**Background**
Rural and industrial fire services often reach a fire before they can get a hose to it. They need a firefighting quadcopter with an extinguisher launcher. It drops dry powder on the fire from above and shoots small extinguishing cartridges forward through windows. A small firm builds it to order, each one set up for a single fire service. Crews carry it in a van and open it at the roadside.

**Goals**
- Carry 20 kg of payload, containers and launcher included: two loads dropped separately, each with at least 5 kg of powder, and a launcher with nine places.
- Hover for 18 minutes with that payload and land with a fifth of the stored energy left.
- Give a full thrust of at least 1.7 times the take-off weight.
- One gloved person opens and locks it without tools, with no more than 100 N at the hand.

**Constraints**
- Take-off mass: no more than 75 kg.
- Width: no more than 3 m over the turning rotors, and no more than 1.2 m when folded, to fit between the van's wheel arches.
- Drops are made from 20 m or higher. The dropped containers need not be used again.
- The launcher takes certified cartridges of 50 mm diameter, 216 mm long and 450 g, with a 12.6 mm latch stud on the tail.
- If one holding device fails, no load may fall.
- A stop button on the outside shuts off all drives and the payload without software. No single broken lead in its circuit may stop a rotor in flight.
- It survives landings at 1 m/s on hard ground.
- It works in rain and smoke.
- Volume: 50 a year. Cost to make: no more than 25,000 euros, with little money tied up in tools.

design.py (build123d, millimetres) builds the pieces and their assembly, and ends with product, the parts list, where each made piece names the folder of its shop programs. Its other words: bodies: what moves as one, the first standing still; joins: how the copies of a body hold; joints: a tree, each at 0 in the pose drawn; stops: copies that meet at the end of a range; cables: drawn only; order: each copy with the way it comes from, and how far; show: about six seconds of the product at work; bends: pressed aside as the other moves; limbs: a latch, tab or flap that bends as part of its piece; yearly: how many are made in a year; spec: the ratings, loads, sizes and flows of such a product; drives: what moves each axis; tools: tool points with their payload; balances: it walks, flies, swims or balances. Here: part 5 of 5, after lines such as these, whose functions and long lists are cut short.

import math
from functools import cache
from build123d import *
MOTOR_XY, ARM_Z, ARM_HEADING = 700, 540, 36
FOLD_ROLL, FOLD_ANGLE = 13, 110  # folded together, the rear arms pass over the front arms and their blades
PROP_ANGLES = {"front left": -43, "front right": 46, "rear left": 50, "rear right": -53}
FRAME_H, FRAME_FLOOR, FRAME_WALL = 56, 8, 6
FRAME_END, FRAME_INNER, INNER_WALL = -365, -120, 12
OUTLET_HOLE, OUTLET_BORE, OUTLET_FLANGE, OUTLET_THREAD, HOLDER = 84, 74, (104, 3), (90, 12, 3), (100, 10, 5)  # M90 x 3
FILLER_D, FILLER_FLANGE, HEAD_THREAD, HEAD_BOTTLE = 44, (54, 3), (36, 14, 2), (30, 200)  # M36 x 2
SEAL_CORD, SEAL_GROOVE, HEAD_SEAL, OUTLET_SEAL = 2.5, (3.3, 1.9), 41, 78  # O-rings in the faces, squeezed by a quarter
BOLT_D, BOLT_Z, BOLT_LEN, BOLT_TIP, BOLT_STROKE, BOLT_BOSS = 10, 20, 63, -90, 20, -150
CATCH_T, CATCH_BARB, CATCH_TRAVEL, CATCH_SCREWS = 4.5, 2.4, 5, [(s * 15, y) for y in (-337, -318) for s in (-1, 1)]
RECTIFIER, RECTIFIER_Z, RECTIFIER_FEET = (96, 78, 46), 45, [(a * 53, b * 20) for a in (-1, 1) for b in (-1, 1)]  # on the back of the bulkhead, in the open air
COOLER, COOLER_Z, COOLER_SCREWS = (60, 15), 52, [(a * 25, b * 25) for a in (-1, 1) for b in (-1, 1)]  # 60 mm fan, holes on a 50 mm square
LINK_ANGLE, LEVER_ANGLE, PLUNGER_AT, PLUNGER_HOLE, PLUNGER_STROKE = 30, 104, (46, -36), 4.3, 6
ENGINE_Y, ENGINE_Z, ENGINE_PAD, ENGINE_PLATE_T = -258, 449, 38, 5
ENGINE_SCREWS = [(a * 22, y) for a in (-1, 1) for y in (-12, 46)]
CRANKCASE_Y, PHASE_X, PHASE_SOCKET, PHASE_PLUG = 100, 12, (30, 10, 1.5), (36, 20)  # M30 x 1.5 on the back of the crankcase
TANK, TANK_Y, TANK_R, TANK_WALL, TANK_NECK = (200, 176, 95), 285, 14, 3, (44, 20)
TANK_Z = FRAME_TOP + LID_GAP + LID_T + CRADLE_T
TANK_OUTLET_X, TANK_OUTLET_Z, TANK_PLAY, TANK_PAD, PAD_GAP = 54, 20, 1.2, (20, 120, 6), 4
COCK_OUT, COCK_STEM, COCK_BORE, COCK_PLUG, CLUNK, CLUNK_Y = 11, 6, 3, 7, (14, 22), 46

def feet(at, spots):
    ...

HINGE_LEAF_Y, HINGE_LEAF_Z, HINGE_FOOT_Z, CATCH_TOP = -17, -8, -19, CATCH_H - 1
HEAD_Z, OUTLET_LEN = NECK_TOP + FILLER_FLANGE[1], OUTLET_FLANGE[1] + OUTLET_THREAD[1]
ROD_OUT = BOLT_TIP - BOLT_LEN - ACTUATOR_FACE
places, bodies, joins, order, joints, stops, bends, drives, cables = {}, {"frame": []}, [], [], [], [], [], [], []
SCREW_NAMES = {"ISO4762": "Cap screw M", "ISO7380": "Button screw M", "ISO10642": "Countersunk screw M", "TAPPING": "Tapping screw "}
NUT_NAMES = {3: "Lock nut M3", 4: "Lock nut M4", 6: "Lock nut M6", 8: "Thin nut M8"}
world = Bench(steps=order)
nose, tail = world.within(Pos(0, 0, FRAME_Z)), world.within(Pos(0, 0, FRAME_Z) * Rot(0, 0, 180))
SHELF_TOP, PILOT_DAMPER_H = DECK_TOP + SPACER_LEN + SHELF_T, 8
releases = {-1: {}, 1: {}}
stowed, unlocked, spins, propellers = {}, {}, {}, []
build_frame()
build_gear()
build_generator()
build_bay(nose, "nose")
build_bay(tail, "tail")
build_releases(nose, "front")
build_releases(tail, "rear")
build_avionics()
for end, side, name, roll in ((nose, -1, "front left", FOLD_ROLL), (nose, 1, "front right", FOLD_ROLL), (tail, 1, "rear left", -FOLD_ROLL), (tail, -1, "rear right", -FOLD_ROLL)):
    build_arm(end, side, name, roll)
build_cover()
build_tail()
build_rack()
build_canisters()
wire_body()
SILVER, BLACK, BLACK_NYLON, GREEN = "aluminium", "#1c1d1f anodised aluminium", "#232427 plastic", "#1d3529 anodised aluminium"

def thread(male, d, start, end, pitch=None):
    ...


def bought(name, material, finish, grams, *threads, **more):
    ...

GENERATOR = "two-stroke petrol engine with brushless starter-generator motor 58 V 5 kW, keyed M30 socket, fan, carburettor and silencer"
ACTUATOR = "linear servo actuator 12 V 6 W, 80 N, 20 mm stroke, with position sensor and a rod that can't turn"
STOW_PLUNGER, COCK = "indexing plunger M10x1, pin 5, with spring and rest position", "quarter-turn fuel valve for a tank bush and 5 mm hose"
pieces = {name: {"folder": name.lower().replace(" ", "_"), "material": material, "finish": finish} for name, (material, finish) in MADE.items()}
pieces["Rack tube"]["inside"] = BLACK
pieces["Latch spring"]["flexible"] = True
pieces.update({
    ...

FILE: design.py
    "Engine": bought(GENERATOR, "aluminium", "#85857c paint", 3300, *[thread(False, 5, (x, y, ENGINE_PAD), (x, y, ENGINE_PAD - 12)) for x, y in ENGINE_SCREWS],
                     thread(True, PHASE_SOCKET[0], (PHASE_X, CRANKCASE_Y + PHASE_SOCKET[1], 0), (PHASE_X, CRANKCASE_Y, 0), PHASE_SOCKET[2])),
    "Generator plug": bought("keyed round plug with screw ring M30x1.5, three 100 A and six signal snap-in contacts, 200 C", "PPS-GF40", "black plastic", 45, thread(False, PHASE_SOCKET[0], (0, 0, 0), (0, 0, PHASE_SOCKET[1]), PHASE_SOCKET[2])),
    "Engine fan": bought(GENERATOR, "aluminium", "aluminium", 700), "Carburettor": bought(GENERATOR, "aluminium", "#77776f paint", 280), "Silencer": bought(GENERATOR, "stainless steel 304", "stainless steel", 420),
    "Air filter": bought("pleated air filter, 28 mm push-on rubber neck", "rubber", "#26262a rubber", 60),
    "Engine damper": bought("silicone shoulder bush 24 x 20, bore 10, for a 14 mm hole", "silicone", "black rubber", 9),
    "Controller damper": bought("rubber mount 8 x 8, M3 stud and M3 thread", "rubber", "black rubber", 2, thread(True, 3, (0, 0, 0), (0, 0, -3)), thread(False, 3, (0, 0, PILOT_DAMPER_H), (0, 0, PILOT_DAMPER_H / 2 - 1))),
    "Generator controller": bought("potted generator rectifier, starter and engine controller 58 V 100 A, heat sink 0.4 K/W with its fan, 125 A fuse, potted-in leads, two run inputs (ignition off when both are low)", "aluminium", BLACK, 600,
                                   *[thread(False, 3, (x, y, RECTIFIER[2]), (x, y, RECTIFIER[2] - 8)) for x, y in feet((0, COOLER_Z - RECTIFIER_Z), COOLER_SCREWS)]),
    "Flight controller": bought("flight controller 5 V 3 W with two power inputs, triple inertial sensors, barometer and two CAN buses", "aluminium", "#c96a1c paint", 90),
    "Radio": bought("control and video radio 12 V 5 W", "aluminium", BLACK, 60), "Antenna": bought("stub antenna 2.4 GHz with flange", "brass", "nickel", 25),
    "Positioning antenna": bought("satellite positioning receiver with compass 5 V 0.5 W", "ABS", "black plastic", 25, thread(True, 8, (0, 0, 0), (0, 0, -15))),
    "Camera": bought("bullet camera 5 V 1 W, M12x0.5", "aluminium", "black paint", 10, thread(True, 12, (0, 0, -FRAME_WALL), (0, 0, 0), 0.5)),
    "Power button": bought("sealed latching stop push button 16 mm with two positive-opening changeover contacts, 24 V 2 A", "stainless steel 304", "stainless steel", 18, thread(True, 16, (0, 0, 0), (0, 0, -12), 1)),
    "Display": bought("status display 5 V 0.3 W with four keys", "PC", "#25272c plastic", 12), "Lamp bar": bought("status lamp bar 5 V 0.3 W", "PC", "#c9a78e plastic", 5),
    "Service socket": bought("USB panel socket", "PC", "black plastic", 6), "Height sensor": bought("laser height sensor 5 V 0.5 W", "ABS", "black plastic", 12),
    "Power socket": bought("keyed two-pole board socket 60 A, 120 A peak", "PA6", "#e08a1c plastic", 14), "Power plug": bought("keyed two-pole cable plug 60 A, 120 A peak", "PA6", "#e08a1c plastic", 14),
    "Main socket": bought("keyed two-pole board socket 250 A, 500 A peak", "PA6", "#e08a1c plastic", 38), "Main plug": bought("keyed two-pole cable plug 250 A, 500 A peak", "PA6", "#e08a1c plastic", 38),
    "Cooling fan": bought("waterproof fan 60 x 60 x 15, 12 V 3 W", "PBT-GF30", "black plastic", 45), "Hose clip": bought("screw-on hose clip 6 mm", "PA6", "black plastic", 1),
    "Bolt bush": bought("PTFE-lined plain bearing 10 x 12 x 12", "bronze", "bronze", 3), "Bar sleeve": bought("rubber sleeve 12 x 120 for 8 mm bar", "rubber EPDM", "black rubber", 9),
    "Lever bush": bought("PTFE-lined plain bearing 6 x 8 x 10", "bronze", "bronze", 1.5), "Disc spring": bought("DIN6796 conical spring washer M6, 14 x 6.4 x 1.5, free height 2", "spring steel", "zinc steel", 1.4),
    "Tank pad": bought("self-adhesive NBR foam pad 20 x 120 x 6", "foam", "black rubber", 2), "Washer M4": {"bought": "ISO7089 M4"},
    "Deck grommet": bought("rubber grommet 8 x 4 for 2 mm sheet", "rubber", "black rubber", 1), "Wall grommet": bought("rubber grommet 28 x 22", "rubber", "black rubber", 3),
    "Hose grommet": bought("rubber grommet 12 x 8", "rubber NBR", "black rubber", 1), "Lamp grommet": bought("rubber grommet 10 x 6", "rubber", "black rubber", 1),
    "Antenna grommet": bought("rubber grommet 8 x 4", "rubber", "black rubber", 1), "Lead bush": bought("nylon cable bush 16 x 14", "PA6", "black plastic", 1),
    "Actuator left": bought(ACTUATOR, "aluminium", BLACK, 45), "Actuator right": bought(ACTUATOR, "aluminium", BLACK, 45),
    "Actuator rod": bought(ACTUATOR, "steel", "steel", 8, thread(True, 4, (0, ROD_OUT, 0), (0, ROD_OUT + 8, 0))),
    "Battery": bought("lithium battery 14S 52 V 30 Ah with protection board, thermistor and 250 A fuse", "ABS", "#2b2c30 plastic", 11000),
    "Battery plug": bought("keyed anti-spark main plug 250 A, 500 A peak, with seal", "PA6", "#e08a1c plastic", 55),
    "Filler neck": bought("spin-weld filler neck 44 mm", "HDPE", "#d9ccd4 plastic", 14, thread(True, TANK_NECK[0], (0, 0, TANK_NECK[1]), (0, 0, 2), 3)),
    "Tank cap": bought("vented fuel cap 44 mm with gasket", "PP", "#e4e4ec plastic", 14, thread(False, TANK_NECK[0], (0, 0, -17), (0, 0, 0), 3)),
    "Tank outlet": bought("push-in NBR tank bush 10 x 6", "rubber NBR", "black rubber", 2), "Fuel cock": bought(COCK, "brass", "brass", 16), "Cock lever": bought(COCK, "acetal", "red plastic", 2),
    "Fuel pick-up": bought("weighted felt fuel filter 14 x 22", "brass", "nickel", 14), "Lead clamp": bought("stand-off cable clamp 14 mm", "PA6", "black plastic", 3),
    "Battery pin": bought("ISO2341 clevis pin 8 x 190 with cotter hole, on a lanyard", "stainless steel 304", "stainless steel", 78),
    "Spring cotter": bought("spring cotter (R clip) 1.8 mm for 8 mm pins", "spring steel", "zinc steel", 2, flexible=True),
    "Discharge head": bought("sealed, certified metering discharge head for powder extinguishers, 60 g of carbon dioxide, with lanyard and safety pin, M36x2", "steel", "zinc steel", 380,
                             thread(True, HEAD_THREAD[0], (0, 0, 0), (0, 0, -HEAD_THREAD[1]), HEAD_THREAD[2])),
    "Head neck": bought("spin-weld neck with thread M36x2 for a 44 mm hole", "HDPE", "#e8383c plastic", 9, thread(False, HEAD_THREAD[0], (0, 0, FILLER_FLANGE[1]), (0, 0, FILLER_FLANGE[1] - HEAD_THREAD[1]), HEAD_THREAD[2])),
    "Outlet neck": bought("spin-weld neck with thread M90x3 for an 84 mm hole", "HDPE", "#e8383c plastic", 38, thread(True, OUTLET_THREAD[0], (0, 0, OUTLET_LEN), (0, 0, OUTLET_FLANGE[1]), OUTLET_THREAD[2])),
    "Bursting disc": bought("certified bursting disc 74 mm, 2 bar within 10 %, in a screw holder M90x3", "aluminium", "aluminium", 85, thread(False, OUTLET_THREAD[0], (0, 0, -HOLDER[1]), (0, 0, 0), OUTLET_THREAD[2])),
    "Head seal": {"bought": f"ORING {HEAD_SEAL}x{SEAL_CORD}"}, "Outlet seal": {"bought": f"ORING {OUTLET_SEAL}x{SEAL_CORD}"},
    "Lanyard eye": bought("eye bolt M5 x 16 with collar", "stainless steel 304", "stainless steel", 7, thread(True, 5, (0, 0, 0), (0, 0, -16))),
    "Powder charge": bought("ABC extinguishing powder, poured filling of 5.5 kg", "powder", "#e6dfb0 paint", 5500), "Cap gasket": bought("self-adhesive closed-cell EPDM foam gasket 44 x 54 x 5", "foam", "black rubber", 1),
    "Cartridge": bought("sealed, certified extinguishing cartridge 50 mm with latch stud", "ABS", "#ea4644 plastic", 450),
    "Rack sequencer": bought("certified rack sequencer 12 V 10 W with nine sprung contacts, 3 N at 2 mm", "ABS", "black plastic", 220),
    "Skid cap": bought("tapered rubber plug for 22 x 1.5 tube", "rubber", "black rubber", 11), "Grip ring": {"bought": "ORING 49x2.5"},
    "Dowel 4x12": {"bought": "ISO2338 4x12"}, "E clip 8": {"bought": "DIN6799 8"}, "E clip 5": {"bought": "DIN6799 5"}, "Standoff M3x10": {"bought": "STANDOFF M3x10"},
    "Clinch nut M3": {"bought": "CLINCH M3"}, "Clinch nut M4": {"bought": "CLINCH M4"}, "Thin nut M8": {"bought": "ISO4035 M8"},
    **{NUT_NAMES[d]: {"bought": f"ISO10511 M{d}"} for d in (4, 6)},
    **{name: {"bought": f"{standard} {name.split()[-1]}"} for name in places for standard, start in SCREW_NAMES.items() if name.startswith(start)},
})


def running(turns):
    return {**{joint: hand * 360 * turns for joint, hand in spins.items()}, "engine fan": 720 * turns}


ARMS = list(PROP_ANGLES)
product = {
    "name": "Firefighting quadcopter with extinguisher launcher",
    "yearly": 50,
    # Screws without a lock nut have thread locker, which the joins name only where it holds a moving part
    "pieces": pieces, "bodies": bodies, "joins": joins, "joints": joints, "stops": stops, "bends": bends, "drives": drives, "order": order,
    "limbs": [{"name": "catch", "of": "Cover catch-1", "box": [[-23, -372, -16], [23, -348, CATCH_TOP - CATCH_T - 0.5]], "at": nose.point(0, FRAME_END + FRAME_WALL - 0.5, FRAME_H + CATCH_TOP - CATCH_T - 0.5), "axis": [1, 0, 0], "range": [0, CATCH_TRAVEL]}],
    "tools": [{"on": "Keel-1", "at": [0, 0, ARM_Z], "payload_kg": 20}],
    "balances": True,

    # Rails
    #   52 V bus (58.8 V full), 170 A in hover, 430 A for seconds: battery (250 A fuse, 500 A plug, 25 mm2 leads) to tail board J1; generator controller (100 A, fused, 16 mm2) to nose board J1; J2 to J2 through the keel.
    #   The generator is a range extender: it gives 5 of the 8.8 kW of hover, so a sortie ends after about 20 minutes with a fifth of the battery left.
    #   12 V, 3.3 A and 5 V, 4 A: converter modules for 36 to 160 V on each board, each behind its own fuse. Payload 12 V: behind a 2.5 A fuse, and off until the flight controller enables it.
    # Loads
    #   Rotors: J3, J4 by 8 AWG leads (42 A in hover, 110 A peak) to each 120 A speed controller, CAN and run line of the arm's own board from J5, J6, those of the other board from J14, J15 by a second lead; three phase leads to the stator, one lead to the lamp board. No brakes or encoders.
    #   Generator: three 16 mm2 phase leads (70 A each) and the ignition and throttle harness from the plug on the crankcase to its controller, which feeds its own fan; CAN and both run lines from nose J8. Fuel from pick-up and cock by hose; drain hose from the drip tray.
    #   Flight controller on J7 of both boards, so that either feeds it, with one CAN bus to each; from it the radio and its antenna, positioning receiver, camera, display, lamp bar and service socket. The pilot arms it by radio.
    #   Release actuators on J9, J10 of both boards and rack sequencer on nose J11 (payload rail); height sensor on tail J8; both CAN buses and the run lines between the boards on J12, by a crossed lead.
    #   Both boards are alike; J11 of the tail board is spare. All signal plugs latch. Contacts snap into their plugs once the leads are threaded. Each arm's braided sleeve and the cable ties are left out
    "cables": cables,
    "show": [{"move": running(2), "seconds": 1.2, "steady": True},
             {"move": {**running(4), "cartridge 2": 215, **dict.fromkeys([*releases[-1], *releases[1]], BOLT_STROKE)}, "seconds": 1.2, "steady": True},
             {"move": {**running(6), "left canister": 200, "right canister": 200}, "seconds": 1.2, "steady": True},
             {"move": {**{joint: angle + 360 * 7 * spins[joint] for joint, angle in stowed.items() if joint in spins}, **{f"{arm} {pin}": PLUNGER_STROKE for arm in ARMS for pin in ("plunger", "stow plunger")}}, "seconds": 0.8},
             {"move": unlocked, "seconds": 0.5},
             {"move": {**{joint: angle for joint, angle in stowed.items() if joint not in spins}, **{f"{arm} link": LINK_ANGLE for arm in ARMS}}, "seconds": 0.6},
             {"move": {f"{arm} arm": FOLD_ANGLE for arm in ARMS}, "seconds": 1.2},
             {"move": {f"{arm} stow plunger": 0 for arm in ARMS}, "seconds": 0.3}],
    "spec": {"grams": 60000,
             "volts": 52, "watts": 8300,
             "hot": {"Engine-1": 120, "Carburettor-1": 50, "Silencer-1": 350, "Tail pipe-1": 300},  # the engine has its crankcase's figure; the cylinder below it reaches 200
             "flows": [{"of": "petrol", "bar": 0.05, "in": [0, TANK_Y, TANK_Z + TANK[2] - 4], "out": [TANK_OUTLET_X, TANK_Y - TANK[1] / 2 - COCK_OUT - 14, TANK_Z + TANK_OUTLET_Z], "open": {"fuel cock": 0}, "shut": {"fuel cock": 90}, "bore": 2.5}],
             "loads": [{"on": "Propeller hub-1", "newtons": 310, "way": [0, 0, 1]}, {"on": "Rack front block-1", "newtons": 150, "way": [0, 0, -1]},
                       {"in": "Canister-1", "bar": 2.2}, {"in": "Nose frame-1", "bar": 0.003}, {"in": "Tail frame-1", "bar": 0.003}]},  # the bays are vented and their gaskets only keep out rain: ram air at 22 m/s
}
